**Kick-off: four-wheeled lunar rover prototype**

Our mobility group needs a ground test rover to try wheels, cameras and driving software in the simulant pit. Our own workshop will build and maintain it, two a year. The aim is at most €12,000 per rover for material, bought parts and outside work.

What it has to do:

- Carry a 3 kg experiment on top, on four M4 threads on a 75 mm square. That pattern is fixed by our existing instruments.
- Drive at 0.15 m/s for three hours on one charge, at an average draw of 60 W.
- Climb a 20° slope of dry simulant with the experiment on board.
- Keep all four wheels on the ground with any one of them on a 100 mm mound.
- Pass over a 90 mm stone lying between the wheels.
- Turn within a 1.2 m radius, measured at the middle of the vehicle, without scraping the wheels sideways. We measure the tracks afterwards.
- Look ahead from a main camera at least 550 mm above the ground, and also see the ground just in front.

Limits:

- It travels in a case of 850 x 650 x 750 mm inside, with the wheels straight.
- Two people lift it in and out, so it may weigh 25 kg at most without the experiment.
- Simulant is fine, dry and abrasive. It must stay out of bearings, motors and electronics. There is no rain.
- Motor and joint-sensor leads plug in with the M8 connectors that the lab stocks.

Safety and service:

- A latching stop button must cut every motor while the computer goes on logging. The rover must not run away down the 20° slope when it is stopped or loses power.
- We change wheels often. One wheel should come off in ten minutes with hand tools, without opening a sealed drive.

Please come back with a layout, the load cases and a list of what still needs testing.

---

**What the ground does to it**

I plan for 20 kg plus the 3 kg experiment, so 23 x 9.81 = 226 N. On rough ground two wheels may carry it all: 113 N each. On the 20° slope, gravity takes 226 x sin 20° = 77 N, and I allow 0.2 of the weight on the slope, 42 N, for rolling in sand. That is 30 N per wheel, or 3.7 N m at a radius of 125 mm.

I choose wheel drives of 6 N m, with 10 N m at peak. The peak gives 10 / 0.125 = 80 N at the tread. With a side force of 0.6 x 113 = 68 N, taken as 70 N, these are the loads for everything above the wheel.

**Four wheels on a 100 mm mound**

A rigid frame would lift a wheel. Side rockers with an averaging bar would work, but they need two rocker pivots and a linked bar. I let the whole rear axle roll about one lengthwise pivot instead. With a track of 472 mm, a 100 mm mound needs 12°. The axle has ±20°, which is 161 mm between its wheels.

Both rear wheels pulling at peak pitch the axle with 160 N x 291 mm = 47 N m. Two 6804 bearings 63 mm apart take that as 740 N each.

At full roll one wheel may carry the rear half of the weight, at a lever of about 0.27 m: 30 N m. A 15 mm rubber buffer, 70 mm below the pivot, then meets a fork with 430 N, or 2.4 MPa.

**Turning without ploughing**

Skid steering needs no extra motors, but it drags the wheels sideways and spoils the tracks. Steering all four wheels costs two more actuators. Front steering of ±30° on a 480 mm wheelbase gives 480 / tan 30° + 228 = 1,059 mm at the rear axle, or 1,086 mm at the middle of the vehicle, within the 1,200 mm allowed.

The motor sits inboard of the wheel, so the leg stands 84 mm from the wheel's middle plane. Steering about the leg would turn an 80 N pull into 6.7 N m. I bend the leg over the wheel instead, and put the kingpin 8 mm from the middle plane. The pull then makes 0.6 N m, and scrubbing on the spot about 113 x 0.6 x 24 mm = 1.6 N m.

A gearmotor on the kingpin would need a brake to hold its angle. An M6 screw actuator holds by itself. It pushes a 45 mm arm, whose lever is 39 mm at full lock, so 130 N gives 5 N m and the current limit of 205 N gives 8 N m. With fresh grease the push may reach 240 N. At 20°/s the screw turns at about 940 rpm behind an 11:1 gearhead. A matched angular-contact pair takes the thrust, with 1.3 kN of static capacity. A magnetic sensor at each kingpin gives the absolute angle.

**The kingpin is the tightest joint**

The 80 N pull and 70 N side force act 307 mm below the foot of the 17 mm kingpin. Together they bend it with 33 N m, or 69 MPa without the notch at its sharp foot, which needs a fillet and a fatigue sum. I make it of 7075 aluminium, in one piece with its knuckle, for reserve against knocks. The two 6903 bearings are only 23 mm apart and see up to 1.9 kN with the actuator's push added, against about 2.5 kN static.

The front beam is a solid 30 mm square of 6061. One wheel's pull twists half of it by roughly 0.1°; an open channel would twist far more.

**A wheel drive shut against dust**

Hanging the wheel on the gearhead's 8 mm shaft would bend that shaft with 70 N x 125 mm = 8.8 N m, or 174 MPa. Instead the hub is a barrel turning on a 6807 and a 6808 around the gearhead. The outer bearing sees about 800 N, and the keyed shaft carries torque only.

A brass union nut clamps the 6808 and holds a lip seal, which runs on the drive housing. The wheel bolts to the barrel with six M4 screws, so changing it leaves the lip seal alone. Sealant shuts the inner ends of the bolt holes and the outer end of the keyway. The gearmotor is 106 mm long. At full lock its cap passes the body by 6 mm.

One drive serves all four corners. That, brushed DC motors and catalogue bearings are how I try to hold the budget.

**Wheels**

Each wheel is a rolled drum of 2 mm 5052 sheet with a 5 mm disc of eight spokes. Its 32 welded grousers stand 7 mm high in two staggered rows. Front drums are 96 mm wide and rear drums 116 mm.

**A spine, so the body can be thin**

If the sheet body carried the wheels it would need heavy corners. I run a 28 x 3 mm stainless tube lengthwise above the deck. It joins the front beam to the rear pivot, and the body hangs from it. The frame and experiment, 120 N at mid-span, bend it with 14 N m. The rear wheels' 47 N m may come on top: together 61 N m, or 46 MPa.

The legs are the same tube. 304 takes a 44 mm bend radius; 6061-T6 would be likely to crack there. The body, nose and equipment box are 2 mm 5052 and the deck is 3 mm, which keeps the mass down.

The battery lies on the floor. Computer and radio sit in a box on the spine, whose roof carries the four M4 nuts. A 284 mm mast puts the main camera's lens at 621 mm. Two cameras on the front beam look ahead, and one low in the nose is there for the ground just in front.

**Made two at a time**

At two rovers a year no mould or die pays. Sheet parts are laser-cut and folded, blocks milled from plate or bar, round parts turned, and legs bent from stock tube. This asks for folds with an inner radius equal to the thickness, notched corners, and tube joints made with spigots or sockets, held by adhesive, pins or screws. Only the wheels and nose are welded.

**Power, stop and cables**

The battery holds 25.2 V x 8 Ah = 202 Wh; three hours at 60 W take 180 Wh. The stop button drops the motor supply, and relays then short the motors as a brake. The computer is on a separate rail, which stays on.

The wheel motors' leads are tied to the legs, cross each joint in a free loop and end in M8 plugs. The housings, hatches and deck close on seals or foam, and air passes only through filters and breathers.

**Assembly and service**

Clinch nuts go into the nose before its floor and top close it. Boards are wired while the body is open; then come deck with spine, front beam, legs, actuators, rear axle, box and mast. Wheels and battery go on last. Fuses and late plugs are behind a door on the left.

**Check against the brief**

The model that follows does not yet have the brakes and the eye bushes' seals asked for below. They hold up its release.

- Budget: not costed; to be priced against €12,000 before release. The shared drive, brushed motors, catalogue parts and absence of tooling serve it.
- Case: met, 730 x 588 x 650 mm in 850 x 650 x 750 mm with wheels straight. At full lock it is about 680 mm wide.
- Mass: 20 kg is an estimate, to be weighed.
- Experiment: pattern met, four M4 on a 75 mm square. The stiffness of the 2 mm roof under 3 kg is to be tested.
- Speed: met on firm ground, and in loose simulant as long as the wheels slip less than 19%: 85°/s at 125 mm gives 0.185 m/s, and 0.15 / 0.185 = 0.81. The slip there is to be tested. Drives of 69°/s would give 0.15 m/s and leave nothing for it. The extra speed comes from a faster winding at the same torque, as the slope may take 5.2 of the 6 N m and leaves little for a lower gear ratio. That winding needs a current limit of 1.5 A instead of 1.2 A, and 1.5 A is all that the M8 plugs carry.
- Three hours: met as drawn on a new battery's capacity, with 22 Wh over. An aged one falls short below 180 / 202 = 89% of that, and must be replaced by then. The draw of the brakes is to be tested, for which 22 / 3 = 7 W is left.
- Slope: torque met, 3.7 of 6 N m with equal shares, and 5.2 N m if the rear wheels do 70% of the work. Grip is to be tested.
- Mound: met, 161 mm available for 100 mm.
- Stone: met for 90 mm, with 102 mm under the drive clamps and 115 mm under the body, as long as the wheels sink less than 12 mm.
- Turn: met, 1.09 m of 1.2 m. To avoid scraping, the software must hold the outer wheel at about 20°.
- Cameras: height met, 621 mm against 550 mm. The near view is to be tested; the nose camera looks level, so its lens angle must be worked out first.
- Dust: missed at the actuators' four eye bushes, which need seals. The rest is to be tested, and the fan's mesh filters must be fine enough for simulant. Bare steering motors would let it in, and only 1 mm is free below and behind each. So each wears a sleeve 0.5 mm thick, shrunk on over a film disc at its rear, and its lead leaves through a hole that the sleeve's hot-melt lining closes. The sleeve holds by its own grip, as glue alone doesn't last on polyethylene. The motor's heat under the sleeve is to be tested.
- M8 leads: drawn with 6 poles; the lab has yet to confirm that it stocks those. The brakes' leads have to follow.
- Stop: motor cut met as drawn, with the computer on its own rail. Standing safely on the 20° slope isn't shown: shorted motors brake only while they turn, so the rover may creep, at a speed to be tested, and there is no friction brake. The wheel drives need brakes that close without power and together hold 77 N x 0.125 m = 9.6 N m, or 3.4 N m each if two wheels take 70% of it. The front caps have only 6 mm to the body at full lock and the M8 plugs have no free pole, so body and nose must make room and each brake needs its own M8 lead.
- Wheel change: six screws; the time is to be tested. The drive stays shut: the lip seal stays in place, and sealant closes the bolt holes and the keyway, which would otherwise lead into the hub with the wheel off. In the bolt holes it lies 1 mm thick in the 1.5 mm of floor behind the screws, so longer screws must not be used. The hub must be brushed clean first and covered.

Three more weak spots stay open. The kingpin bearings have little reserve, 2.5 / 1.9 = 1.3, so knocks must be worked out. The cable loops hang in the open and need guards. Taking the battery out means six hatch screws, six door screws to reach its plug, and four more from below, so it normally charges in place.

design.py (build123d, millimetres) builds the pieces and their assembly, and ends with product, the parts list, where each made piece names the folder of its shop programs. Its other words: bodies: what moves as one, the first standing still; joins: how the copies of a body hold; joints: a tree, each at 0 in the pose drawn; stops: copies that meet at the end of a range; loops: pins that close a linkage; couples: gears, screws, belts and cables; rolls: how it runs on the floor; cables: drawn only; order: each copy with the way it comes from, and how far; show: about six seconds of the product at work; along: threaded on before the wire is fixed; carries: the load of its use; yearly: how many are made in a year; spec: the ratings, loads, sizes and flows of such a product; drives: what moves each axis; tools: tool points with their payload. Part 1 of 4:

FILE: design.py
"""Four-wheeled lunar test rover: steered front beam, rolling rear axle, a gearmotor in each hub."""
from math import asin, cos, hypot, radians, sin, sqrt, tan

from build123d import *


X, Y, Z = Vector(1, 0, 0), Vector(0, 1, 0), Vector(0, 0, 1)
SIDES = (1, -1)  # left, right
BELOW, ABOVE = (Align.CENTER, Align.CENTER, Align.MAX), (Align.CENTER, Align.CENTER, Align.MIN)
PITCH = {2: 0.4, 2.5: 0.45, 3: 0.5, 4: 0.7, 5: 0.8, 6: 1.0, 8: 1.25}
CLEAR = {2: 2.4, 2.5: 2.7, 3: 3.4, 4: 4.5, 5: 5.5, 6: 6.6}
LEAD = 0.5  # lead-in chamfer
SHEET, PLATE = 2, 3  # each is bent at an inner radius of its thickness
WIDE_HOLE = 3.6  # M3, coarse series: where two folded sheets meet
WELD_GAP = 0.2  # round the ribs and rings in a rolled drum
DOWEL_PRESS = 0.02  # undersize of a reamed hole that grips an m6 pin
CLINCH_HOLE = 4.2  # M3 self-clinching nuts and standoffs
PORT_D, PORT_L, PORT_HOLE, PORT_FLANGE, PLUG_UP, PLUG_OUT = 8, 7, 8.2, 3, 14.5, 22  # M8 x 1 connectors, IEC 61076-2-104
PORT_STUD, PORT_PITCH, STRAIGHT_PLUG_L = 8, 0.5, 28  # a socket is fixed by its M8 x 0.5 stud
BUSH_D, GROMMET_HOLE, GROMMET_WAY = 10, 20, 3.5  # they pass a lead's small plug and a USB plug; bushes and grommets are split, and grip each cable
GASKET, GASKET_GAP, DECK_FOAM, DECK_GAP = 1.5, 1, 5, 3.3  # soft closed-cell foam, free and fitted: each is squeezed by a third
RELIEF, BEAD = 2 * SHEET + 1, 4  # the notch at a folded corner, and the leg of the sealant's bead that shuts it

# Axles and wheels
AXLE_X, WHEEL_Y, WHEEL_R = 240, 236, 125
DRUM_R, FRONT_WIDTH, REAR_WIDTH = 118, 96, 116
DRUM_IN, RING_IN = DRUM_R - SHEET, 111
GROUSERS, FRONT_SLANT, REAR_SLANT = 16, 25, 22  # a row; degrees from the axle
GROUSER_SPAN, TAB = 0.62, 16  # share of the drum's width; tab length
SPOKES, SPOKE_T, SPOKE_W, SPOKE_TIP_R = 8, 5, 12, 110
CENTRE_R, BRACE_R, BRACE_W = 37, 87, 4
RIB_LOW, RIB_HIGH = 3, 10
PILOT, HUB_BOLTS, HUB_BOLT_R = 20, 6, 18
HUB_CAP_D, HUB_CAP_T, HUB_CAP_SEAT = 62, 10, 5.5
WHEEL_PHASE = (22.5, 0, 0, 5)  # front left, front right, rear left, rear right

# Wheel drive, along its axis from the wheel's middle plane
# The hub is a barrel that turns round the gearhead, so the housing has room for the whole gearmotor.
B6807, B6808, B6903, B6804, B7196 = (35, 47, 7), (40, 52, 7), (17, 30, 7), (20, 32, 7), (6, 15, 10)  # bore, outside, width; the last is a pair
SPACER_D, SPACER_L = 20, 16
HOUSING_FACE, HOUSING_END, HOUSING_D, MOTOR_BORE = -10.5, -124, 38, 33
HUB_BEARINGS = (HOUSING_FACE - B6807[2], -33)  # the 6807 is pressed into the barrel and floats on the housing; the 6808 locates the wheel
BARREL_D, BARREL_FLOOR, BARREL_THREAD, BARREL_THREAD_Z = 54, HOUSING_FACE + 1, 58, (-24, -31)  # M58 x 1
SEAL_CAP_D, SEAL_CAP_Z, SEAL_CAP_L, SEAL_PIN_R, LIP_SEAL = 62, -26, 15, 26, (40, 47, 4)
GEARHEAD_Z, GEARHEAD_BOLT_R, GEARHEAD_SEAT, GEARHEAD_COUNTERBORE = -20, 11, -13, 6.5
GEARHEAD_D, GEARHEAD_L, GEARHEAD_PILOT, GEARHEAD_SHAFT, KEY_W = 32, 52, 14, 8, 3
MOTOR_D, MOTOR_L, ENCODER_D, ENCODER_L, MOTOR_PLUG = 26, 42, 20, 12, (4.5, 8.5, 4)
GEARMOTOR_L = GEARHEAD_L + MOTOR_L + ENCODER_L  # its socket stands just out of the open housing
CAP_L, CAP_T, CAP_MOUTH, CAP_MOUTH_L, CAP_SPIGOT_L, CAP_SCREW_Z, CAP_SCREW_HOLE = 16, 2.5, 34.4, 7, 12, 4, 3.2
CAP_SPOT, CAP_SPOT_R, CLOCK_SEAT = 13, 17.5, 0.8  # the seats of the cap's M8 socket and of the clocking screw
LEAD_Z = HOUSING_END - CAP_L / 2

# Legs
LEG_Y, TUBE_D, TUBE_WALL, LEG_BEND = 152, 28, 3, 44
TUBE_BORE = TUBE_D - 2 * TUBE_WALL
SOCKET_D, SPIGOT_SEAT = TUBE_D + 0.4, TUBE_BORE + 1  # stock tube is 0.3 off outside; its bore is reamed for the spigots
SPIGOT_D = SPIGOT_SEAT - 0.2
CLAMP_W, CLAMP_R, CLAMP_TOP, CLAMP_LUG, CLAMP_LUG_H, CLAMP_SCREW, CLAMP_SLIT = 30, 23, 27, 35, 12, 28.5, 1.6
CLAMP_Z, LEG_FOOT = LEG_Y - WHEEL_Y, WHEEL_R + CLAMP_TOP
SPIGOT_L, LEG_PIN, LEG_PIN_AT = 30, 5, 15
LEG_PIN_SEAT, LEG_PIN_WAY = LEG_PIN - DOWEL_PRESS, LEG_PIN + 0.2  # the adhesive fills the play in the tube
FRONT_LEG_Z, REAR_LEG_Z, REAR_LEG_END, REAR_BOLT_Y = 287, 262, 56, 92
TIE_Z, CABLE_D = 213, 4

# Front beam and steering
KINGPIN_Y, KNUCKLE_D, KNUCKLE_FOOT, KNUCKLE_PAST = 228, 38, 260, 10
BEAM, BEAM_Z, NOTCH = 30, 307, 3
BEAM_TOP, STAND_SEAT = BEAM_Z + BEAM, 6
KINGPIN_BEARINGS, FELT_BORE, FELT_GAP, DUST_CAP_T = (BEAM_Z, BEAM_Z + B6903[2] + SPACER_L), 27, 1.5, 1.5
ARM_Z, ARM_T, ARM_L, ARM_HUB, ARM_TIP, FLATS = BEAM_TOP + FELT_GAP + DUST_CAP_T, 6, 45, 14, 7, 12
ARM_WASHER = (6.4, 17, 3)
PROBE_AT, PROBE_D, PROBE_L, PROBE_HEAD, PROBE_SCREW, RING_MAGNET = 25, 8, 18, 4, 10, (SPACER_D + 0.1, 29, 10)  # steering angle sensor
STEER, STROKE = 30, 24  # degrees and mm each way
ANCHOR_Y, ACTUATOR_X, ACTUATOR_Z = 20, AXLE_X + ARM_L, 350
ANCHOR_Z, ANCHOR_T, ANCHOR_SCREW_Y = 330, 12, 10.5
POST_X, POST_T, POST_W, POST_SCREW_Y = 278, 12, 26, 7

# Steering actuator, along its axis from the anchor pin
PIN_D, EYE_T, REACH, EYE_BORE, EYE_BUSH_L = 6, 7.8, KINGPIN_Y - ANCHOR_Y, 7, 6
RAIL_W, RAIL_SEAT = 18, 1
RAIL_Z = ANCHOR_Z + 0.1
SEAT_DROP = ACTUATOR_Z - (RAIL_Z + EYE_T - RAIL_SEAT)
THRUST_AT, THRUST_L, THRUST_W, THRUST_BORE, THRUST_SCREWS = 68, 22.5, 24, 12, (4, 10)
THRUST_PROUD = 0.5  # the pair's outer rings stand out of their seat, so the retainer clamps them
STEER_MOTOR_D, STEER_MOTOR_L, STEER_SHAFT, STEER_BOLT_R = 22, 62, 4, 9.5
STEER_LEAD_AT, STEER_COVER_T = 13, 0.5  # the motor's lead; its cover has 1 free below and behind
SCREW_AT, SCREW_HEAD_D, SCREW_END, GRUB_AT = THRUST_AT + 3, 10, 155, THRUST_AT + 7.5
RETAINER_AT, RETAINER_L, RETAINER_SEAT = THRUST_AT + THRUST_L + THRUST_PROUD, 10, 3.7  # the screws' heads lie below the stop washer's seat
SCREW_BEARING, LOCK_NUT = RETAINER_AT - B7196[2], RETAINER_AT + 1
SHROUD_D, SHROUD_WALL, RECESS_D, RECESS_L = 18, 1, 18.2, 4  # the tube that shuts the screw in
STOP_WASHER, SQUEEZE = (THRUST_BORE + 0.5, SHROUD_D, 2), 0.4  # rubber: it seals the tube's end and stops the rod, 4 clear of the lock nut
INNER_STOP = RETAINER_AT + RETAINER_L - RECESS_L + STOP_WASHER[2]
ROD_AT, ROD_END, ROD_D, ROD_COLLAR, ROD_COLLAR_D, ROD_NUT_L = INNER_STOP + STROKE, 190, 12, 3, 15.6, 14
OUTER_STOP = ROD_AT + ROD_COLLAR + STROKE
GUIDE_AT, GUIDE_BORE, GUIDE_BUSH_L, WIPER = OUTER_STOP + STOP_WASHER[2] - RECESS_L, 14, 10, (18, 3)
GUIDE_L, SHROUD_L = RECESS_L + GUIDE_BUSH_L + WIPER[1], OUTER_STOP - INNER_STOP + 2 * SQUEEZE
EYE_D, EYE_STUD = 12, 10

# Spine and rear axle
SPINE_Z, SPINE_FROM, SPINE_TO, SADDLE_W = 291, -150, 255, 46
REAR_SADDLE_X, SADDLE_L, REAR_SADDLE_TOP, SADDLE_FOOT_Y = -135, 30, 318, 15
BEAM_SCREW_X, BEAM_SCREW_Y = 8, 17
BOX_CLAMP_X, BOX_CLAMP_L = (-7, 100), 24
PIVOT_FRONT, PIVOT_REAR, PIVOT_W, PIVOT_LIP = -186, -272, 42, 4
PIVOT_BEARINGS, PIVOT_END = (PIVOT_FRONT - PIVOT_LIP - B6804[2], -260), -264
NECK_D, PLUG_L, COVER_T, COVER_SCREW = 35, 38, 4, 16.5  # plug and cover
NECK_GAP, SENSOR_SCREW, SENSOR_T = 1, 9, 6.5
REAR_BEAM, REAR_BEAM_Y, REAR_SCREW_X, REAR_SCREW_Y = 34, 104, 10, 17
REAR_BEAM_Z, SOCKET_RELIEF = REAR_LEG_Z - REAR_BEAM / 2, (29.5, 8)  # a tube is oval next to its bend
BLEND_D, BLEND_ANGLE, BLEND_L = 32, 30, 15  # the beam's corners run out into the legs
BEAM_TIE_Y, BEAM_CABLE_X, LOOP_Y, LOOP_Z = 62, 9, 44, 160  # a drive's cable runs under the beam, and hangs in a loop near the pivot

# Roll stop: two buffers on an arm of the axle meet a fork on the neck
ROLL, STOP_R, STOP_T, BUFFER = 20, 70, 16, (15, 8, 6)  # degrees; lever; thickness of fork and arm; diameter, height, stud
STOP_X, FORK_SEAT, FORK_HEAD, FORK_PRONG, FORK_SCREW_Y = PIVOT_FRONT + NECK_GAP + 0.5 + STOP_T / 2, 12, 20, 14, 7
STOP_ARM_H, STOP_SCREW_X = 14, 9

# Body
BODY_REAR, BODY_FRONT, BODY_Y, FLOOR_Z, DECK_Z, SKIRT_Z = -166, 180, 103, 117, 260, 215
SKIRT_GAP, TUB_TOP = 0.4, DECK_Z - PLATE - DECK_GAP
SKIRT_Y = BODY_Y + SKIRT_GAP + PLATE
DECK_SCREWS = [(x, z) for x in (-128, 142) for z in (224, 244)]
HATCH_FROM, HATCH_TO, HATCH_LOW, HATCH_HIGH, HATCH_LAP = -58, 90, 122, 207, 7
HATCH_SCREWS = [(x, z) for x in (HATCH_FROM + 7, HATCH_TO - 7) for z in (HATCH_LOW + 8, (HATCH_LOW + HATCH_HIGH) / 2, HATCH_HIGH - 8)]
DOOR_FROM, DOOR_TO = -154, 74  # in the left wall, for the power board's plugs and fuses
DOOR_BAR = (DOOR_FROM + DOOR_TO) / 2  # a bar across the opening takes the door's middle screws
DOOR_SCREWS = [(x, z) for x in (DOOR_FROM + 7, DOOR_BAR, DOOR_TO - 7) for z in (HATCH_LOW + 8, HATCH_HIGH - 8)]
FAN_X, FAN_Z, FAN, FAN_HOLES, VENT_D, FILTER_T = 0, 155, 50, 40, 46, 3
LAMPS_X, JACK_X, PANEL_Z, LAMP_HOLE = (-2, 27), 64, 192, 6
SIDE_BREATHER = (99, 199)
MAIN_SWITCH, ROCKER_HOLE = (-40, 85), (19.2, 13)  # on the deck
STOP_BUTTON, STOP_HOLE = (-125, 70), 22.3  # on the deck
OUTLET, REAR_SOCKETS = (-45, 180), ((84, 210), (-84, 210), (32, 180))  # in the rear wall
TRUNK = (-54, 44)
BATTERY_X, BATTERY_W, BATTERY_L, BATTERY_H, CAGE_L, CAGE_FOOT = 16, 75, 155, 52, 116, 16  # fourteen 21700 cells under their protection board
CAGE_Y = BATTERY_W / 2 + 0.5 + SHEET
CAGE_SCREWS = [(a * (CAGE_Y + 10), b * 45) for a in SIDES for b in SIDES]
STANDOFF, BOARD_T, BOARD_EDGE = 10, 1.6, 4
DRIVE_BOARD, DRIVE_BOARDS = (80, 60), ((126, 48), (126, -48), (-100, -55))
POWER_BOARD, POWER_BOARD_AT = (110, 90), (-100, 44)
DRIVE_SOCKETS = {"bus": (-20.5, 22), "wheel": (20, 23), "second": (20, -23), "sensor": (-24, -23)}
POWER_SOCKETS = {"battery": (39, 38), "main switch": (26, 38), "stop": (12.5, 38), "hatch": (-6, 38), "computer": (-32, 38),
                 "left bus": (30, -37), "right bus": (4, -37), "rear bus": (-22, -37)}

# Nose
NOSE_Y, NOSE_FRONT, NOSE_FRONT_Y, NOSE_BEVEL_X, NOSE_FLANGE = 75, 286, 62, 262, 94
NOSE_Z, STEP_Z, STEP_X, HOOD_Z = 118, 215, 252, 248
NOSE_SCREWS = [(s * 87, z) for s in SIDES for z in (131, 183, 235)]
NOSE_WAY = (110, 70, 185)  # opening into the tub: width, height, middle
HAZARD_CAMERA, BREATHER, NOSE_SLOT, LEFT_BREATHERS = (20, 184), (-50, 188), (237, 236), ((212, 139), (212, 127))
CHEEK_FROM, CHEEK_LOW, CHEEK_SCREWS = 187, 208, ((196, 214), (244, 214))
CHEEK_WAY = (200, 246, 221, 241)  # the opening behind a cheek plate
TEE_X, TEE_Y, TEE_Z, TEE_L = 264, 56, 228, 14
HOOD_SOCKET = (215, 45)
DRIVER_HOLE, DRIVER_WAYS = 8, [(POST_X - 1, s * POST_SCREW_Y) for s in SIDES]  # under the post's screws, and plugged afterwards
CORNER_W, CORNER_LOW, CORNER_HIGH = 18, 122, 190
CORNER_SCREWS = (CORNER_LOW + 8, CORNER_HIGH - 8)

# Equipment box, mast and cameras
BOX_REAR, BOX_FRONT, BOX_Y, BOX_Z, BOX_TOP = -76, 138, 63, 314, 389
BOX_SCREW_Y, BOX_SCREW_Z, BOX_LIP = 28, 324.5, 15.5
BASE_IN, EDGE_GRIP = SHEET + GASKET_GAP, 4  # the base lies inside the cover by the room of its seals
WINDOW_Y, WINDOW_LOW, WINDOW_HIGH, WINDOW_LAP = 50, 333, 378, 3
PORTS, BOX_VENT, SLOT_Z, SLOT_H = (77, 123), (-65, 60), 329, 14
CONTROLS_X, CONTROLS_Z = 94, (370, 354, 331)
BOX_GROMMETS = (TRUNK, (72, 44), (72, -44))
PAYLOAD_HOLES, PAYLOAD_NUT_HOLE = 75, 5.4  # four M4 to VESA MIS-D 75
COMPUTER_AT, COMPUTER_HOLES, RADIO_X, IMU_AT, UNIT_SCREW = (12, 8), (58, 49), 118, (-54, 4), 15
PORT_ROW, PORT_ROW_H, UPLINK_Y = 37.5, 12, -15  # the computer's sockets stand in a row at each end
USB_HUB_AT, USB_HUB, USB_HUB_SCREW, USB_PITCH = (-5, -38), (120, 34, 18), 45, 13
USB_SLOT, USB_BODY = (4.5, 12, 9), (8, 16, 18)  # USB type A
COVER_SOCKET_Y, COVER_SOCKET, COVER_PLUG_L, COVER_LOOP_X = -8, (16, 14, 10), 10, -55  # under the cover's roof
MAST_X, MAST_D, MAST_FOOT_L, MAST_TOP, MAST_HOLE_Z, MAST_HOLE_TURN = 173, 30, 34, 598, 422, 40
MAST_WALL, MAST_SCREWS, MAST_FOOT_SCREW_X = 4, (8, 22), -7
HEAD_L, HEAD_W, HEAD_H, HEAD_AHEAD, HEAD_WALL, COLLAR_D, COLLAR_H = 44, 68, 52, 34, 2, 38, 14
HEAD_CAMERA_L, HEAD_SCREW_X, HEAD_LOCK, LENS_Z = 26, 22, (12, 20), 23
ANTENNA, ANTENNA_Y, COAX_D = (42, 8, 0.5), -20, 1.8  # inside the head's nylon shell
STEREO_Y, STEREO_W, STEREO_H, STAND_H, STAND_W, STAND_SCREW_Y = 72, 36, 38, 13, 46, 8


# ---------------------------------------------------------------- drawing aids
def place(at, z=Z, x=None):
    return Plane(origin=at, z_dir=z, x_dir=x).location


def circle_of(count, r, z=0, first=0):
    return [(r * cos(radians(first + 360 * k / count)), r * sin(radians(first + 360 * k / count)), z) for k in range(count)]


def corners_of(a, b, z=0):
    return [(i * a, j * b, z) for i in SIDES for j in SIDES]


def outline(points, plane=Plane.XY):
    """A polygon; a third number rounds its corner, or chamfers it if negative."""
    if sum(a[0] * b[1] - b[0] * a[1] for a, b in zip(points, points[1:] + points[:1])) < 0:
        points = points[::-1]
    with BuildSketch(plane) as sketch:
        Polygon(*[p[:2] for p in points], align=None)
        for u, v, size in (p for p in points if len(p) == 3):
            corner = sketch.vertices().sort_by_distance((u, v, 0))[0]
            fillet(corner, size) if size > 0 else chamfer(corner, -size)
    return sketch.sketch


def panel(u0, u1, v0, v1, r, plane=Plane.XY):
    return outline([(u0, v0, r), (u1, v0, r), (u1, v1, r), (u0, v1, r)], plane)


def folded(path, t, plane):
    """The section of a bent sheet: one face follows the path, and the metal lies to its left."""
    path = [Vector(*p) for p in path]
    ways = [(b - a).normalized() for a, b in zip(path, path[1:])]
    near, far = [], []
    for p, a, b in zip(path, ways[:1] + ways, ways + ways[-1:]):
        q, turn = p + Z.cross(a + b) * (t / (1 + a.dot(b))), a.cross(b).Z
        radii = [(), ()] if abs(turn) < 1e-9 else [(2 * t,), (t,)] if turn > 0 else [(t,), (2 * t,)]
        near.append((p.X, p.Y, *radii[0]))
        far.append((q.X, q.Y, *radii[1]))
    return outline(near + far[::-1], plane)


def slab(x0, x1, y0, y1, z0, z1, mode=Mode.ADD):
    with Locations(((x0 + x1) / 2, (y0 + y1) / 2, (z0 + z1) / 2)):
        Box(abs(x1 - x0), abs(y1 - y0), abs(z1 - z0), mode=mode)


def turn(profile):
    revolve(outline(profile, Plane.XZ), Axis.Z)


def drill(points, out, d, depth):
    """Holes that open toward out."""
    with Locations(*[place(p, out) for p in points]):
        Cylinder(d / 2, depth, align=BELOW, mode=Mode.SUBTRACT)


def tap(points, out, d, depth):
    """Blind threads, drilled two pitches deeper."""
    drill(points, out, d, depth)
    drill(points, out, d - PITCH[d], depth + 2 * PITCH[d])


def lead_in(points, out, d):
    with Locations(*[place(p, out) for p in points]):
        Cone(d / 2, d / 2 + LEAD, LEAD, align=BELOW, mode=Mode.SUBTRACT)


def pan(length, width, high):
    """A floor with four walls folded up along z; the sides close over the ends."""
    a, b, bend = length / 2, width / 2, RELIEF
    extrude(folded([(-b, high), (-b, 0), (b, 0), (b, high)], SHEET, Plane.YZ), a - bend, both=True)
    extrude(folded([(-a, high), (-a, 0), (a, 0), (a, high)], SHEET, Plane.XZ), b - bend, both=True)
    for i, j, _ in corners_of(1, 1):
        slab(i * (a - bend), i * a, j * (b - SHEET), j * b, bend, high)
        slab(i * (a - SHEET), i * a, j * (b - bend), j * (b - SHEET - 0.2), bend, high)


def pan_corners(length, width):
    """At each corner of a pan, x and y point inward along its walls."""
    return [Pos(i * length / 2, j * width / 2) * Rot(0, 0, 90 * k) for k, (i, j) in enumerate(((-1, -1), (1, -1), (1, 1), (-1, 1)))]


def turned(profile):
    with BuildPart() as part:
        turn(profile)
    return part.part


def ring(bore, outside, length):
    return turned([(bore / 2, 0), (outside / 2, 0), (outside / 2, length), (bore / 2, length)])


# ---------------------------------------------------------------- wheels (axis along z)
def grouser_seats(width, slant):
    """Two staggered rows; each seat has x along the blade and y outward."""
    middle = width * (1 - GROUSER_SPAN) / 2 - PLATE / 2 * sin(radians(slant))
    return [Rot(0, 0, (k + (row > 0) / 2) * 360 / GROUSERS) * place((0, 0, row * middle), Vector(0, sin(radians(slant)), -row * cos(radians(slant))).cross(X),
                                                                    (0, sin(radians(slant)), -row * cos(radians(slant))))
            for row in SIDES for k in range(GROUSERS)]


def drum(width, slant):
    with BuildPart() as part:
        Cylinder(DRUM_R, width)
        Cylinder(DRUM_IN, width, mode=Mode.SUBTRACT)
        with Locations(*[seat * Pos(0, DRUM_R - 1, 0) for seat in grouser_seats(width, slant)]):
            Box(TAB + 0.4, 3 * SHEET, PLATE + 0.3, mode=Mode.SUBTRACT)
    return part.part


def make_front_drum():
    return drum(FRONT_WIDTH, FRONT_SLANT)


def make_rear_drum():
    return drum(REAR_WIDTH, REAR_SLANT)


def grouser(width, slant):
    half, lean, side = width * GROUSER_SPAN / 2 / cos(radians(slant)), sin(radians(slant)), PLATE / 2 * cos(radians(slant))
    foot, tip = sqrt(DRUM_R**2 - (half * lean - side) ** 2), sqrt(WHEEL_R**2 - (half * lean + side) ** 2)
    with BuildPart() as part:
        with BuildSketch():
            with BuildLine():
                ThreePointArc((-half, foot), (0, DRUM_R + 0.03), (half, foot))
                Line((half, foot), (half, tip))
                ThreePointArc((half, tip), (0, WHEEL_R), (-half, tip))
                Line((-half, tip), (-half, foot))
            make_face()
            with Locations((0, DRUM_IN + 0.2)):
                Rectangle(TAB, 2 * SHEET, align=(Align.CENTER, Align.MIN))
        extrude(amount=PLATE / 2, both=True)
    return part.part


def make_front_grouser():
    return grouser(FRONT_WIDTH, FRONT_SLANT)


def make_rear_grouser():
    return grouser(REAR_WIDTH, REAR_SLANT)


def make_rim_ring():
    with BuildPart() as part:
        with BuildSketch():
            Circle(DRUM_IN - WELD_GAP)
            Circle(RING_IN, mode=Mode.SUBTRACT)
        extrude(amount=PLATE / 2, both=True)
    return part.part


def rib(width):
    end, back, gap = width / 2 - PLATE, DRUM_IN - WELD_GAP, SPOKE_T / 2 + 0.1
    half = [(back, end), (back - RIB_LOW, end), (back - RIB_LOW, 18), (back - RIB_HIGH, gap + PLATE), (back - RIB_HIGH, gap), (SPOKE_TIP_R, gap)]
    with BuildPart() as part:
        extrude(outline(half + [(r, -z) for r, z in half[::-1]]), PLATE / 2, both=True)
    return part.part


def make_front_rib():
    return rib(FRONT_WIDTH)


def make_rear_rib():
    return rib(REAR_WIDTH)


def make_spoke_disc():
    spoke = [(0, SPOKE_W / 2), (BRACE_R + BRACE_W, SPOKE_W / 2), (SPOKE_TIP_R, PLATE), (SPOKE_TIP_R, -PLATE), (BRACE_R + BRACE_W, -SPOKE_W / 2), (0, -SPOKE_W / 2)]
    with BuildPart() as part:
        with BuildSketch() as sketch:
            Circle(BRACE_R + BRACE_W / 2)
            Circle(BRACE_R - BRACE_W / 2, mode=Mode.SUBTRACT)
            Circle(CENTRE_R)
            with PolarLocations(0, SPOKES):
                Polygon(*spoke[::-1], align=None)
            fillet([v for v in sketch.vertices() if hypot(v.X, v.Y) < BRACE_R], 3)
        extrude(amount=SPOKE_T / 2, both=True)
        drill([(0, 0, SPOKE_T / 2)], Z, PILOT, SPOKE_T)
        drill(circle_of(HUB_BOLTS, HUB_BOLT_R, SPOKE_T / 2), Z, CLEAR[4], SPOKE_T)
    return part.part


HUB_CAP = [(0, 4), (PILOT / 2 + 0.05, 4), (PILOT / 2 + 0.05, 0, -LEAD), (HUB_CAP_D / 2, 0, -LEAD), (HUB_CAP_D / 2, HUB_CAP_T, 6), (0, HUB_CAP_T)]


def make_hub_cap():
    with BuildPart() as part:
        turn(HUB_CAP)
        drill(circle_of(HUB_BOLTS, HUB_BOLT_R, HUB_CAP_T), Z, CLEAR[4], HUB_CAP_T)
        drill(circle_of(HUB_BOLTS, HUB_BOLT_R, HUB_CAP_T), Z, 8, HUB_CAP_T - HUB_CAP_SEAT)
    return part.part


# ---------------------------------------------------------------- wheel drive (axis along z, outward)
HUB_NOSE, KEYWAY_TO, BARREL_RIM = 5.5, GEARHEAD_SHAFT / 2 + 1.4, HUB_BEARINGS[1] + 0.2  # the seal cap bears on the ring, not on the rim
BARREL_SEAT, BARREL_SHOULDER, HUB_CLIP_Z = B6807[1] - 0.02, 44, HUB_BEARINGS[1] + B6808[2]  # N7, as the outer ring turns under the load
BARREL = [(GEARHEAD_SHAFT / 2, BARREL_FLOOR, -LEAD), (BARREL_SHOULDER / 2, BARREL_FLOOR), (BARREL_SHOULDER / 2, HOUSING_FACE), (BARREL_SEAT / 2, HOUSING_FACE),
          (BARREL_SEAT / 2, HUB_CLIP_Z, -0.3), (B6808[1] / 2, HUB_CLIP_Z), (B6808[1] / 2, BARREL_RIM, -LEAD), (BARREL_THREAD / 2 - 0.7, BARREL_RIM),
          (BARREL_THREAD / 2 - 0.7, BARREL_THREAD_Z[1]), (BARREL_THREAD / 2, BARREL_THREAD_Z[1] + 0.7), (BARREL_THREAD / 2, BARREL_THREAD_Z[0], -0.7),
          (BARREL_D / 2, BARREL_THREAD_Z[0]), (BARREL_D / 2, -SPOKE_T / 2, -LEAD), (PILOT / 2 - 0.015, -SPOKE_T / 2), (PILOT / 2 - 0.015, HUB_NOSE, -LEAD),
          (GEARHEAD_SHAFT / 2, HUB_NOSE)]


def groove(shaft, d, z0, z1):
    revolve(outline([(d / 2, z0), (shaft / 2, z0), (shaft / 2, z1), (d / 2, z1)], Plane.XZ), Axis.Z, mode=Mode.SUBTRACT)


def make_hub_barrel():
    with BuildPart() as part:
        turn(BARREL)
        slab(0, KEYWAY_TO, -KEY_W / 2, KEY_W / 2, BARREL_FLOOR, HUB_NOSE, Mode.SUBTRACT)  # DIN 6885 key, 3 x 3
        drill(circle_of(HUB_BOLTS, HUB_BOLT_R, -SPOKE_T / 2), Z, 4, -SPOKE_T / 2 - BARREL_FLOOR)
    return part.part


SEAL_CAP_END, SEAL_THREAD_L, SEAL_PIN_HOLE = SEAL_CAP_Z - SEAL_CAP_L, 5.5, 2.5
SEAL_Z = SEAL_CAP_END + 1.5
SEAL_CAP = [(LIP_SEAL[0] / 2 + 0.5, SEAL_CAP_END), (SEAL_CAP_D / 2, SEAL_CAP_END, -2.5), (SEAL_CAP_D / 2, SEAL_CAP_Z, -LEAD), (BARREL_THREAD / 2 - 0.5, SEAL_CAP_Z, -LEAD),
            (BARREL_THREAD / 2 - 0.5, HUB_BEARINGS[1]), (LIP_SEAL[1] / 2, HUB_BEARINGS[1], -LEAD), (LIP_SEAL[1] / 2, SEAL_Z), (LIP_SEAL[0] / 2 + 0.5, SEAL_Z)]


def make_seal_cap():
    """A union nut on the barrel: it clamps the locating bearing and carries the lip seal."""
    with BuildPart() as part:
        turn(SEAL_CAP)
        drill([(0, 0, SEAL_CAP_Z)], Z, BARREL_THREAD, SEAL_THREAD_L)  # M58 x 1
        drill(circle_of(2, SEAL_PIN_R, SEAL_CAP_END), -Z, SEAL_PIN_HOLE, 3)  # for a pin spanner
    return part.part


HUB_GROOVE, HUB_CLIP_T, HUB_COLLAR = (38.5, 1.6), 1.5, (43, 2)
NOSE_SEAT, NOSE_SHOULDER = B6807[0] - 0.02, HUB_BEARINGS[0] - 1  # g6: the inner ring slides on it
HOUSING = [(HOUSING_D / 2, HOUSING_END, -0.3), (HOUSING_D / 2, CLAMP_Z + CLAMP_W / 2), (LIP_SEAL[0] / 2, CLAMP_Z + CLAMP_W / 2, -0.3),
           (LIP_SEAL[0] / 2, HUB_BEARINGS[1] - HUB_COLLAR[1]), (HUB_COLLAR[0] / 2, HUB_BEARINGS[1] - HUB_COLLAR[1]), (HUB_COLLAR[0] / 2, HUB_BEARINGS[1]),
           (B6808[0] / 2, HUB_BEARINGS[1]), (B6808[0] / 2, NOSE_SHOULDER, -LEAD), (NOSE_SEAT / 2, NOSE_SHOULDER), (NOSE_SEAT / 2, HOUSING_FACE, -LEAD),
           (GEARHEAD_PILOT / 2, HOUSING_FACE), (GEARHEAD_PILOT / 2, GEARHEAD_Z), (MOTOR_BORE / 2, GEARHEAD_Z),
           (MOTOR_BORE / 2, HOUSING_END + CAP_MOUTH_L + 1), (CAP_MOUTH / 2, HOUSING_END + CAP_MOUTH_L), (CAP_MOUTH / 2, HOUSING_END, -0.3)]


def make_drive_housing():
    with BuildPart() as part:
        turn(HOUSING)
        groove(B6808[0], HUB_GROOVE[0], HUB_CLIP_Z, HUB_CLIP_Z + HUB_GROOVE[1])  # snap ring SW 40
        screws = circle_of(4, GEARHEAD_BOLT_R, HOUSING_FACE, 45)
        drill(screws, Z, CLEAR[3], HOUSING_FACE - GEARHEAD_Z)
        drill(screws, Z, GEARHEAD_COUNTERBORE, HOUSING_FACE - GEARHEAD_SEAT)
        for s in SIDES:
            drill([(0, s * HOUSING_D / 2, HOUSING_END + CAP_SCREW_Z)], s * Y, CAP_SCREW_HOLE, 3)
            drill([(0, s * HOUSING_D / 2, CLAMP_Z)], s * Y, CLEAR[3], CLOCK_SEAT)  # seats for the clocking screw, one for each hand
    return part.part


CAP_GROOVE, CAP_BORE, CAP_RECESS = (30.6, 8.6, 2.1), ENCODER_D + 1.5, (MOTOR_D + 1, 3)  # groove: diameter, place, width
MOTOR_CAP = [(0, -CAP_L), (HOUSING_D / 2, -CAP_L, -1), (HOUSING_D / 2, 0, -0.3), (CAP_MOUTH / 2 - 0.03, 0), (CAP_MOUTH / 2 - 0.03, CAP_MOUTH_L - 0.5, -0.3),
             (MOTOR_BORE / 2 - 0.05, CAP_MOUTH_L - 0.5), (MOTOR_BORE / 2 - 0.05, CAP_SPIGOT_L, -LEAD), (CAP_RECESS[0] / 2, CAP_SPIGOT_L),
             (CAP_RECESS[0] / 2, CAP_SPIGOT_L - CAP_RECESS[1]), (CAP_BORE / 2, CAP_SPIGOT_L - CAP_RECESS[1], -LEAD), (CAP_BORE / 2, CAP_T - CAP_L), (0, CAP_T - CAP_L)]


def make_motor_cap():
    """A cup over the encoder and its plug. It pushes straight on, so the wires to its socket do not twist."""
    with BuildPart() as part:
        turn(MOTOR_CAP)
        groove(MOTOR_BORE, CAP_GROOVE[0], CAP_GROOVE[1], sum(CAP_GROOVE[1:]))  # O-ring 30 x 1.5
        drill([(HOUSING_D / 2, 0, -CAP_L / 2)], X, CAP_SPOT, HOUSING_D / 2 - CAP_SPOT_R)
        drill([(HOUSING_D / 2, 0, -CAP_L / 2)], X, PORT_D, HOUSING_D / 2)  # M8 x 0.5
        drill([(0, HOUSING_D / 2, CAP_SCREW_Z)], Y, 3, HOUSING_D)
    return part.part


def spacer_profile(bore, outside, length):
    return [(bore / 2 + 0.05, 0, -0.3), (outside / 2, 0), (outside / 2, length), (bore / 2 + 0.05, length, -0.3)]


BEARING_SPACER = spacer_profile(B6903[0], SPACER_D, SPACER_L)


def make_bearing_spacer():
    with BuildPart() as part:
        turn(BEARING_SPACER)
    return part.part


# ---------------------------------------------------------------- legs
def make_drive_clamp():
    """The eye lies about z; the leg stands along x."""
    with BuildPart() as part:
        with BuildSketch() as sketch:
            Circle(CLAMP_R)
            Rectangle(CLAMP_TOP, TUBE_D, align=(Align.MIN, Align.CENTER))
            Rectangle(2 * CLAMP_LUG_H, CLAMP_LUG, align=(Align.CENTER, Align.MAX))
            fillet([v for v in sketch.vertices() if abs(hypot(v.X, v.Y) - CLAMP_R) < 0.01 and abs(v.X) > 1 and abs(v.Y) > 1], 5.5)
            fillet(sketch.vertices().group_by(Axis.Y)[0], 2)
            Circle(HOUSING_D / 2 + 0.02, mode=Mode.SUBTRACT)
        extrude(amount=CLAMP_W / 2, both=True)
        with Locations(place((CLAMP_TOP, 0, 0), X)):
            Cylinder(SPIGOT_D / 2, SPIGOT_L, align=ABOVE)
        chamfer(part.faces().sort_by(Axis.X)[-1].edges(), LEAD)
        for s in SIDES:
            lead_in([(0, 0, s * CLAMP_W / 2)], s * Z, HOUSING_D + 0.04)
        slab(-CLAMP_SLIT / 2, CLAMP_SLIT / 2, -CLAMP_LUG, 0, -CLAMP_W, CLAMP_W, Mode.SUBTRACT)
        drill([(-CLAMP_LUG_H, -CLAMP_SCREW, 0)], -X, CLEAR[5], CLAMP_LUG_H)
        drill([(CLAMP_LUG_H, -CLAMP_SCREW, 0)], X, 5, CLAMP_LUG_H)
        drill([(0, CLAMP_R, 0)], Y, 3, 6)
        drill([(CLAMP_TOP + LEG_PIN_AT, TUBE_D / 2, 0)], Y, LEG_PIN_SEAT, TUBE_D)
    return part.part


FRONT_LEG = (FRONT_LEG_Z - LEG_FOOT, KINGPIN_Y + KNUCKLE_PAST - LEG_Y)  # rise, run
REAR_LEG = (REAR_LEG_Z - LEG_FOOT, LEG_Y - REAR_LEG_END)


def bent_leg(rise, run):
    with BuildLine(Plane.XZ) as path:
        FilletPolyline((0, 0), (0, rise), (run, rise), radius=LEG_BEND)
    with BuildSketch() as section:
        Circle(TUBE_D / 2)
        Circle(TUBE_BORE / 2, mode=Mode.SUBTRACT)
    sweep(section.sketch, path.line)
    drill([(0, 0, 0)], -Z, SPIGOT_SEAT, SPIGOT_L + 2)
    drill([(0, TUBE_D / 2, LEG_PIN_AT)], Y, LEG_PIN_WAY, TUBE_D)


def make_front_leg():
    with BuildPart() as part:
        bent_leg(*FRONT_LEG)
        drill([(KINGPIN_Y - LEG_Y, TUBE_D / 2, FRONT_LEG[0])], Y, LEG_PIN_WAY, TUBE_D)
    return part.part


def make_rear_leg():
    with BuildPart() as part:
        bent_leg(*REAR_LEG)
        drill([(LEG_Y - REAR_BOLT_Y, 0, REAR_LEG[0] + TUBE_D / 2)], Z, CLEAR[5], TUBE_D)
    return part.part


KINGPIN_DRAW = 1  # room for the arm's screw to clamp the bearings
KINGPIN_TOP, KINGPIN_FLATS = ARM_Z + ARM_T - KINGPIN_DRAW - FRONT_LEG_Z, ARM_Z - KINGPIN_DRAW - FRONT_LEG_Z
KINGPIN_FOOT, KNUCKLE_TOP = KINGPIN_BEARINGS[0] - FRONT_LEG_Z, BEAM_Z - FELT_GAP - FRONT_LEG_Z
KNUCKLE = [(0, KNUCKLE_FOOT - FRONT_LEG_Z), (KNUCKLE_D / 2, KNUCKLE_FOOT - FRONT_LEG_Z, 11), (KNUCKLE_D / 2, KNUCKLE_TOP, -LEAD), (SPACER_D / 2, KNUCKLE_TOP),
           (SPACER_D / 2, KINGPIN_FOOT), (B6903[0] / 2, KINGPIN_FOOT), (B6903[0] / 2, KINGPIN_TOP, -LEAD), (0, KINGPIN_TOP)]


def make_knuckle():
    """The kingpin stands along z; the leg comes in from +x."""
    with BuildPart() as part:
        turn(KNUCKLE)
        for s in SIDES:
            slab(s * (FLATS / 2 - 0.02), s * FLATS, -FLATS, FLATS, KINGPIN_FLATS, KINGPIN_TOP, Mode.SUBTRACT)
        tap([(0, 0, KINGPIN_TOP)], Z, 6, 14)
        drill([(KNUCKLE_D / 2, 0, 0)], X, SOCKET_D, KNUCKLE_D / 2 + KNUCKLE_PAST)
        drill([(0, KNUCKLE_D / 2, 0)], Y, LEG_PIN_SEAT, KNUCKLE_D)
    return part.part


# ---------------------------------------------------------------- front beam and steering
KINGPIN_GROOVE, KINGPIN_CLIP_T = (31.4, 1.3), 1.2  # DIN 472, 30 x 1.2: each outer ring slides in H7 against a circlip of its own
KINGPIN_GROOVES = (B6903[2] + KINGPIN_GROOVE[1], B6903[2] + SPACER_L)  # their upper flanks, over the beam's underside
PROBE_HOLE = PROBE_D + 0.2
BEAM_SCREWS = corners_of(BEAM_SCREW_X, BEAM_SCREW_Y)
STAND_SCREWS = [(0, s * STEREO_Y + k * STAND_SCREW_Y) for s in SIDES for k in SIDES]


def make_front_beam():
    with BuildPart() as part:
        with BuildSketch() as sketch:
            Rectangle(BEAM, 2 * KINGPIN_Y)
            with Locations((0, KINGPIN_Y), (0, -KINGPIN_Y)):
                Circle(KNUCKLE_D / 2)
            fillet([v for v in sketch.vertices() if abs(abs(v.X) - BEAM / 2) < 0.01], 10)
        extrude(amount=BEAM)
        slab(-BEAM, BEAM, -SADDLE_W / 2 - 0.05, SADDLE_W / 2 + 0.05, 0, NOTCH, Mode.SUBTRACT)
        kingpins = [(0, s * KINGPIN_Y) for s in SIDES]
        drill(kingpins, -Z, B6903[1], BEAM)
        drill([(x, y, z) for x, y in kingpins for z in KINGPIN_GROOVES], Z, *KINGPIN_GROOVE)
        lead_in(kingpins, -Z, B6903[1])
        lead_in([(x, y, BEAM) for x, y in kingpins], Z, B6903[1])
        drill([(0, s * (KINGPIN_Y - PROBE_AT)) for s in SIDES], -Z, PROBE_HOLE, PROBE_L + 0.5)
        tap([(0, s * (KINGPIN_Y - PROBE_AT - PROBE_SCREW)) for s in SIDES], -Z, 3, 8)
        drill(BEAM_SCREWS, -Z, CLEAR[5], BEAM)
        drill(STAND_SCREWS, -Z, CLEAR[4], BEAM)
        drill(STAND_SCREWS, -Z, 8, BEAM - STAND_SEAT)
        tap([(BEAM / 2, s * ANCHOR_SCREW_Y, ANCHOR_Z - ANCHOR_T / 2 - BEAM_Z) for s in SIDES], X, 4, 10)
    return part.part


DUST_CAP = [(B6903[0] / 2 + 0.05, 0, -0.3), (SPACER_D / 2, 0), (SPACER_D / 2, FELT_GAP), (KNUCKLE_D / 2, FELT_GAP), (KNUCKLE_D / 2, FELT_GAP + DUST_CAP_T),
            (B6903[0] / 2 + 0.05, FELT_GAP + DUST_CAP_T)]


def make_dust_cap():
    with BuildPart() as part:
        turn(DUST_CAP)
    return part.part


def make_steering_arm():
    with BuildPart() as part:
        with BuildSketch():
            lean = asin((ARM_HUB - ARM_TIP) / ARM_L)
            side = [(ARM_HUB * sin(lean), ARM_HUB * cos(lean)), (ARM_L + ARM_TIP * sin(lean), ARM_TIP * cos(lean))]
            Polygon(*side[::-1], *[(u, -v) for u, v in side], align=None)
            Circle(ARM_HUB)
            with Locations((ARM_L, 0)):
                Circle(ARM_TIP)
            RectangleRounded(B6903[0] + 0.2, FLATS, 2.5, mode=Mode.SUBTRACT)
        extrude(amount=ARM_T)
        drill([(ARM_L, 0, ARM_T)], Z, 5, ARM_T)
    return part.part


ANCHOR_L = ACTUATOR_X + 8 - AXLE_X - BEAM / 2


def make_anchor_block():
    """Its back lies on the beam, at x = 0."""
    wide = ANCHOR_Y + 9
    with BuildPart() as part:
        extrude(outline([(0, -wide, 1), (ANCHOR_L, -wide, 8), (ANCHOR_L, wide, 8), (0, wide, 1)]), ANCHOR_T)
        drill([(ARM_L - BEAM / 2, s * ANCHOR_Y, ANCHOR_T) for s in SIDES], Z, 5, ANCHOR_T)
        drill([(POST_X - AXLE_X - BEAM / 2, 0, ANCHOR_T)], Z, CLEAR[5], ANCHOR_T)
        drill([(ANCHOR_L, s * ANCHOR_SCREW_Y, ANCHOR_T / 2) for s in SIDES], X, CLEAR[4], ANCHOR_L)
    return part.part


POST_H = ANCHOR_Z - ANCHOR_T - STEP_Z


def make_post():
    with BuildPart() as part:
        Box(POST_T, POST_W, POST_H, align=ABOVE)
        tap([(0, 0, POST_H)], Z, 5, 11)
        tap([(0, s * POST_SCREW_Y, 0) for s in SIDES], -Z, 4, 10)
    return part.part


RAIL_SEATS = ((THRUST_AT, THRUST_L), (GUIDE_AT, GUIDE_L))
RAIL_SCREWS = [THRUST_AT + k for k in THRUST_SCREWS] + [GUIDE_AT + GUIDE_L / 2]


def make_actuator_rail():
    with BuildPart() as part:
        end = GUIDE_AT + GUIDE_L + 4
        extrude(outline([(-8, -RAIL_W / 2, 8), (end, -RAIL_W / 2, 2), (end, RAIL_W / 2, 2), (-8, RAIL_W / 2, 8)]), EYE_T)
        for at, length in RAIL_SEATS:
            slab(at - 0.03, at + length + 0.03, -RAIL_W, RAIL_W, EYE_T - RAIL_SEAT, EYE_T, Mode.SUBTRACT)
        drill([(0, 0, EYE_T)], Z, EYE_BORE, EYE_T)
        drill([(at, 0, EYE_T) for at in RAIL_SCREWS], Z, CLEAR[3], EYE_T)
    return part.part


def make_thrust_block():
    """Blocks and screw lie along z, with x up."""
    half = THRUST_W / 2
    with BuildPart() as part:
        extrude(outline([(-SEAT_DROP, -half), (half, -half, 4), (half, half, 4), (-SEAT_DROP, half)]), THRUST_L)
        drill([(0, 0, THRUST_L)], Z, THRUST_BORE, THRUST_L)
        drill([(0, 0, THRUST_L)], Z, B7196[1], B7196[2] - THRUST_PROUD)
        drill(circle_of(4, STEER_BOLT_R, THRUST_L, 45), Z, 2.2, THRUST_L)
        drill([(-SEAT_DROP, 0, k) for k in THRUST_SCREWS], -X, 3, SEAT_DROP)
        drill([(half, 0, GRUB_AT - THRUST_AT)], X, 5, half)  # M5: reaches the set screw, then takes the vent plug
    return part.part


RETAINER_COUNTERBORE = 4.3


def make_bearing_retainer():
    screws = circle_of(4, STEER_BOLT_R, RETAINER_L, 45)
    with BuildPart() as part:
        with BuildSketch():
            RectangleRounded(THRUST_W - 1, THRUST_W - 1, 3.5)
            Circle(STOP_WASHER[0] / 2, mode=Mode.SUBTRACT)
        extrude(amount=RETAINER_L)
        drill(screws, Z, 2.2, RETAINER_L)
        drill(screws, Z, RETAINER_COUNTERBORE, RETAINER_L - RETAINER_SEAT)
        drill([(0, 0, RETAINER_L)], Z, RECESS_D, RECESS_L)
    return part.part


def make_screw_shroud():
    with BuildPart() as part:
        with BuildSketch():
            Circle(SHROUD_D / 2)
            Circle(SHROUD_D / 2 - SHROUD_WALL, mode=Mode.SUBTRACT)
        extrude(amount=SHROUD_L)
    return part.part


def make_guide_block():
    with BuildPart() as part:
        with BuildSketch():
            Circle(THRUST_W / 2)
            Rectangle(SEAT_DROP, THRUST_W, align=(Align.MAX, Align.CENTER))
            Circle(GUIDE_BORE / 2, mode=Mode.SUBTRACT)  # H7, for a plain bush 12 x 14 x 10
        extrude(amount=GUIDE_L)
        drill([(0, 0, 0)], -Z, RECESS_D, RECESS_L)
        drill([(0, 0, GUIDE_L)], Z, *WIPER)
        lead_in([(0, 0, 0)], -Z, RECESS_D)
        lead_in([(0, 0, GUIDE_L)], Z, WIPER[0])
        drill([(-SEAT_DROP, 0, GUIDE_L / 2)], -X, 3, SEAT_DROP)
    return part.part


SCREW_HEAD_L, SCREW_L, SCREW_SOCKET = SCREW_BEARING - SCREW_AT, SCREW_END - SCREW_AT, 9.5
LEAD_SCREW = [(0, 0), (SCREW_HEAD_D / 2, 0, -LEAD), (SCREW_HEAD_D / 2, SCREW_HEAD_L - 1), (4.25, SCREW_HEAD_L - 1), (4.25, SCREW_HEAD_L), (3, SCREW_HEAD_L),
              (3, SCREW_L, -0.7), (0, SCREW_L)]  # M6


def make_lead_screw():
    with BuildPart() as part:
        turn(LEAD_SCREW)
        drill([(0, 0, 0)], -Z, STEER_SHAFT, SCREW_SOCKET)
        drill([(SCREW_HEAD_D / 2, 0, GRUB_AT - SCREW_AT)], X, 3, SCREW_HEAD_D / 2)
    return part.part


ROD_L = ROD_END - ROD_AT
PUSH_ROD = [(0, 0), (ROD_COLLAR_D / 2, 0, -0.3), (ROD_COLLAR_D / 2, ROD_COLLAR), (ROD_D / 2 - 0.03, ROD_COLLAR), (ROD_D / 2 - 0.03, ROD_L, -LEAD), (0, ROD_L)]


def make_push_rod():
    with BuildPart() as part:
        turn(PUSH_ROD)
        drill([(0, 0, 0)], -Z, 6, ROD_NUT_L)  # M6, the nut
        drill([(0, 0, ROD_L)], Z, 6.8, ROD_L - ROD_NUT_L)
        drill([(0, 0, ROD_L)], Z, 8, EYE_STUD + 2)  # M8
    return part.part


EYE_AT, EYE_NECK, EYE_RELIEF = REACH - ROD_END, 2, (6.2, 2.5)
ROD_EYE = [(0, -EYE_STUD), (4, -EYE_STUD, -0.9), (4, 0), (EYE_D / 2, 0), (EYE_D / 2, EYE_AT + 7, 3), (0, EYE_AT + 7)]  # M8


def make_rod_eye():
    with BuildPart() as part:
        turn(ROD_EYE)
        groove(8, EYE_RELIEF[0], -EYE_RELIEF[1], 0)
        for s in SIDES:
            slab(s * EYE_T / 2, s * EYE_D, -EYE_D, EYE_D, EYE_NECK, 2 * EYE_AT, Mode.SUBTRACT)
        drill([(EYE_T / 2, 0, EYE_AT)], X, EYE_BORE, EYE_T)
    return part.part


# ---------------------------------------------------------------- spine (saddles lie about x, the spine's axis)
SPINE_SCREWS = (AXLE_X, MAST_X, *BOX_CLAMP_X, REAR_SADDLE_X)  # each saddle is bonded, and a screw passes right through

def make_spine():
    with BuildPart() as part:
        with BuildSketch(Plane.YZ.offset(SPINE_FROM)):
            Circle(TUBE_D / 2)
            Circle(TUBE_BORE / 2, mode=Mode.SUBTRACT)
        extrude(amount=SPINE_TO - SPINE_FROM)
        drill([(SPINE_FROM, 0, 0)], -X, SPIGOT_SEAT, PLUG_L + 2)
        drill([(x, TUBE_D / 2, 0) for x in SPINE_SCREWS], Y, CLEAR[5], TUBE_D)
    return part.part


def saddle(length, low, high, low_edge=(), high_edge=()):
    half = SADDLE_W / 2
    extrude(outline([(-half, low, *low_edge), (half, low, *low_edge), (half, high, *high_edge), (-half, high, *high_edge)], Plane.YZ), length / 2, both=True)
    drill([(length / 2, 0, 0)], X, SOCKET_D, length)
    for s in SIDES:
        lead_in([(s * length / 2, 0, 0)], s * X, SOCKET_D)
    drill([(0, half, 0)], Y, CLEAR[5], half)
    drill([(0, -half, 0)], -Y, 5, half)


def make_rear_saddle():
    with BuildPart() as part:
        saddle(SADDLE_L, DECK_Z - SPINE_Z, REAR_SADDLE_TOP - SPINE_Z, high_edge=(6,))
        tap([(0, s * SADDLE_FOOT_Y, DECK_Z - SPINE_Z) for s in SIDES], -Z, 5, 12)
    return part.part


def make_box_clamp():
    with BuildPart() as part:
        saddle(BOX_CLAMP_L, -19, BOX_Z - SPINE_Z, low_edge=(13,))
        tap([(0, s * SADDLE_FOOT_Y, BOX_Z - SPINE_Z) for s in SIDES], Z, 4, 9)
    return part.part


def make_beam_saddle():
    top = BEAM_Z + NOTCH - SPINE_Z
    with BuildPart() as part:
        saddle(SADDLE_L, -19, top, low_edge=(13,))
        tap([(x, y, top) for x, y, _ in BEAM_SCREWS], Z, 5, 10)
    return part.part


def make_mast_foot():
    with BuildPart() as part:
        saddle(MAST_FOOT_L, DECK_Z - SPINE_Z, BOX_Z - SPINE_Z, high_edge=(4,))
        with Locations((0, 0, BOX_Z - SPINE_Z)):
            Cylinder(SPIGOT_D / 2, SPIGOT_L, align=ABOVE)
        chamfer(part.faces().sort_by(Axis.Z)[-1].edges(), LEAD)
        tap([(0, SPIGOT_D / 2, BOX_Z - SPINE_Z + z) for z in MAST_SCREWS], Y, 4, 8)
        tap([(MAST_FOOT_SCREW_X, s * SADDLE_FOOT_Y, DECK_Z - SPINE_Z) for s in SIDES], -Z, 5, 12)
    return part.part


# ---------------------------------------------------------------- rear axle (pivot pieces lie along z, the rover's x, with x up)
PIVOT_SHOULDER_D, PIVOT_GROOVE, MAGNET, MAGNET_EDGE = 23.5, (19, 1.3), (6, 3), 0.2
PIVOT_SHAFT = [(0, PIVOT_END), (B6804[0] / 2, PIVOT_END, -LEAD), (B6804[0] / 2, PIVOT_FRONT - PIVOT_LIP), (PIVOT_SHOULDER_D / 2, PIVOT_FRONT - PIVOT_LIP),
               (PIVOT_SHOULDER_D / 2, PIVOT_FRONT + NECK_GAP), (NECK_D / 2, PIVOT_FRONT + NECK_GAP, -LEAD), (NECK_D / 2, SPINE_FROM, -1), (SPIGOT_D / 2, SPINE_FROM),
               (SPIGOT_D / 2, SPINE_FROM + PLUG_L, -1), (0, SPINE_FROM + PLUG_L)]


def make_pivot_shaft():
    with BuildPart() as part:
        turn(PIVOT_SHAFT)
        groove(B6804[0], PIVOT_GROOVE[0], PIVOT_BEARINGS[1] - PIVOT_GROOVE[1], PIVOT_BEARINGS[1])  # DIN 471, 20 x 1.2
        drill([(0, 0, PIVOT_END)], -Z, MAGNET[0] + 0.1, MAGNET[1])
        drill([(0, SPIGOT_D / 2, REAR_SADDLE_X)], Y, CLEAR[5], SPIGOT_D)
        slab(-NECK_D, -FORK_SEAT, -NECK_D, NECK_D, PIVOT_FRONT, STOP_X + STOP_T / 2, Mode.SUBTRACT)
        tap([(-FORK_SEAT, s * FORK_SCREW_Y, STOP_X) for s in SIDES], -X, 5, 12)
    return part.part


def make_stop_fork():
    """It hangs under the pivot's axis, which is x; at full roll a buffer lies flat on a prong."""
    lean, inner, throat, shoulder = radians(ROLL), STOP_T / 2 + BUFFER[1], FORK_SEAT + FORK_HEAD, FORK_SEAT + FORK_PRONG
    outer, tip = inner + FORK_PRONG, STOP_R + 10

    def at_radius(r, offset, corner):
        return r * sin(lean) + offset * cos(lean), offset * sin(lean) - r * cos(lean), corner

    def at_drop(drop, offset, corner):
        return drop * tan(lean) + offset / cos(lean), -drop, corner

    half = [(NECK_D / 2 + 1, -FORK_SEAT, 6), at_drop(shoulder, outer, 12), at_radius(tip, outer, 4), at_radius(tip, inner, 1), at_drop(throat, inner, 7)]
    with BuildPart() as part:
        extrude(outline(half + [(-y, z, r) for y, z, r in half[::-1]], Plane.YZ), STOP_T / 2, both=True)
        drill([(0, s * FORK_SCREW_Y, -FORK_SEAT) for s in SIDES], Z, CLEAR[5], FORK_HEAD)
    return part.part


def make_stop_arm():
    """Its origin is the middle of its seat under the rear beam."""
    heel, x, z, end = REAR_BEAM / 2, STOP_X + AXLE_X, SPINE_Z - STOP_R - REAR_BEAM_Z - NOTCH, STOP_T / 2
    side = [(-heel, 0), (heel + 12, 0, 10), (x + end, z + end, 6), (x + end, z - end, 6), (x - end, z - end, 6), (heel + 7, -STOP_ARM_H, 10), (-heel, -STOP_ARM_H, 2)]
    with BuildPart() as part:
        extrude(outline(side, Plane.XZ), STOP_T / 2, both=True)
        drill([(x, STOP_T / 2, z)], Y, 4, STOP_T)
        drill([(s * STOP_SCREW_X, 0, 0) for s in SIDES], Z, CLEAR[6], STOP_ARM_H)
    return part.part


PIVOT_SPACER = spacer_profile(B6804[0], PIVOT_SHOULDER_D, PIVOT_BEARINGS[0] - PIVOT_BEARINGS[1] - B6804[2])


def make_pivot_spacer():
    with BuildPart() as part:
        turn(PIVOT_SPACER)
    return part.part


PIVOT_L, PIVOT_LIP_D = PIVOT_FRONT - PIVOT_REAR, 28


def make_pivot_block():
    half = PIVOT_W / 2
    with BuildPart() as part:
        extrude(panel(-half, half, -half, half, 2), PIVOT_L)
        drill([(0, 0, 0)], -Z, PIVOT_LIP_D, PIVOT_L)
        drill([(0, 0, 0)], -Z, B6804[1], PIVOT_L - PIVOT_LIP)
        lead_in([(0, 0, 0)], -Z, B6804[1])
        tap(corners_of(COVER_SCREW, COVER_SCREW), -Z, 3, 8)
        tap([(-half, y, -AXLE_X + x - PIVOT_REAR) for x, y, _ in corners_of(REAR_SCREW_X, REAR_SCREW_Y)], -X, 4, 11.5)
    return part.part


PIVOT_FLOAT = 0.3  # end room of the outer rings between lip and cover
COVER_SPIGOT = PIVOT_BEARINGS[1] - PIVOT_REAR - PIVOT_FLOAT


def make_pivot_cover():
    with BuildPart() as part:
        extrude(panel(-PIVOT_W / 2, PIVOT_W / 2, -PIVOT_W / 2, PIVOT_W / 2, 2), -COVER_T)
        Cylinder(B6804[1] / 2 - 0.03, COVER_SPIGOT, align=ABOVE)
        chamfer(part.faces().sort_by(Axis.Z)[-1].edges(), LEAD)
        drill([(0, 0, COVER_SPIGOT)], Z, PIVOT_LIP_D, COVER_SPIGOT)
        drill(corners_of(COVER_SCREW, COVER_SCREW) + circle_of(2, SENSOR_SCREW), Z, CLEAR[3], COVER_T)
        drill([(0, 0, 0)], Z, PORT_HOLE, COVER_T)
    return part.part
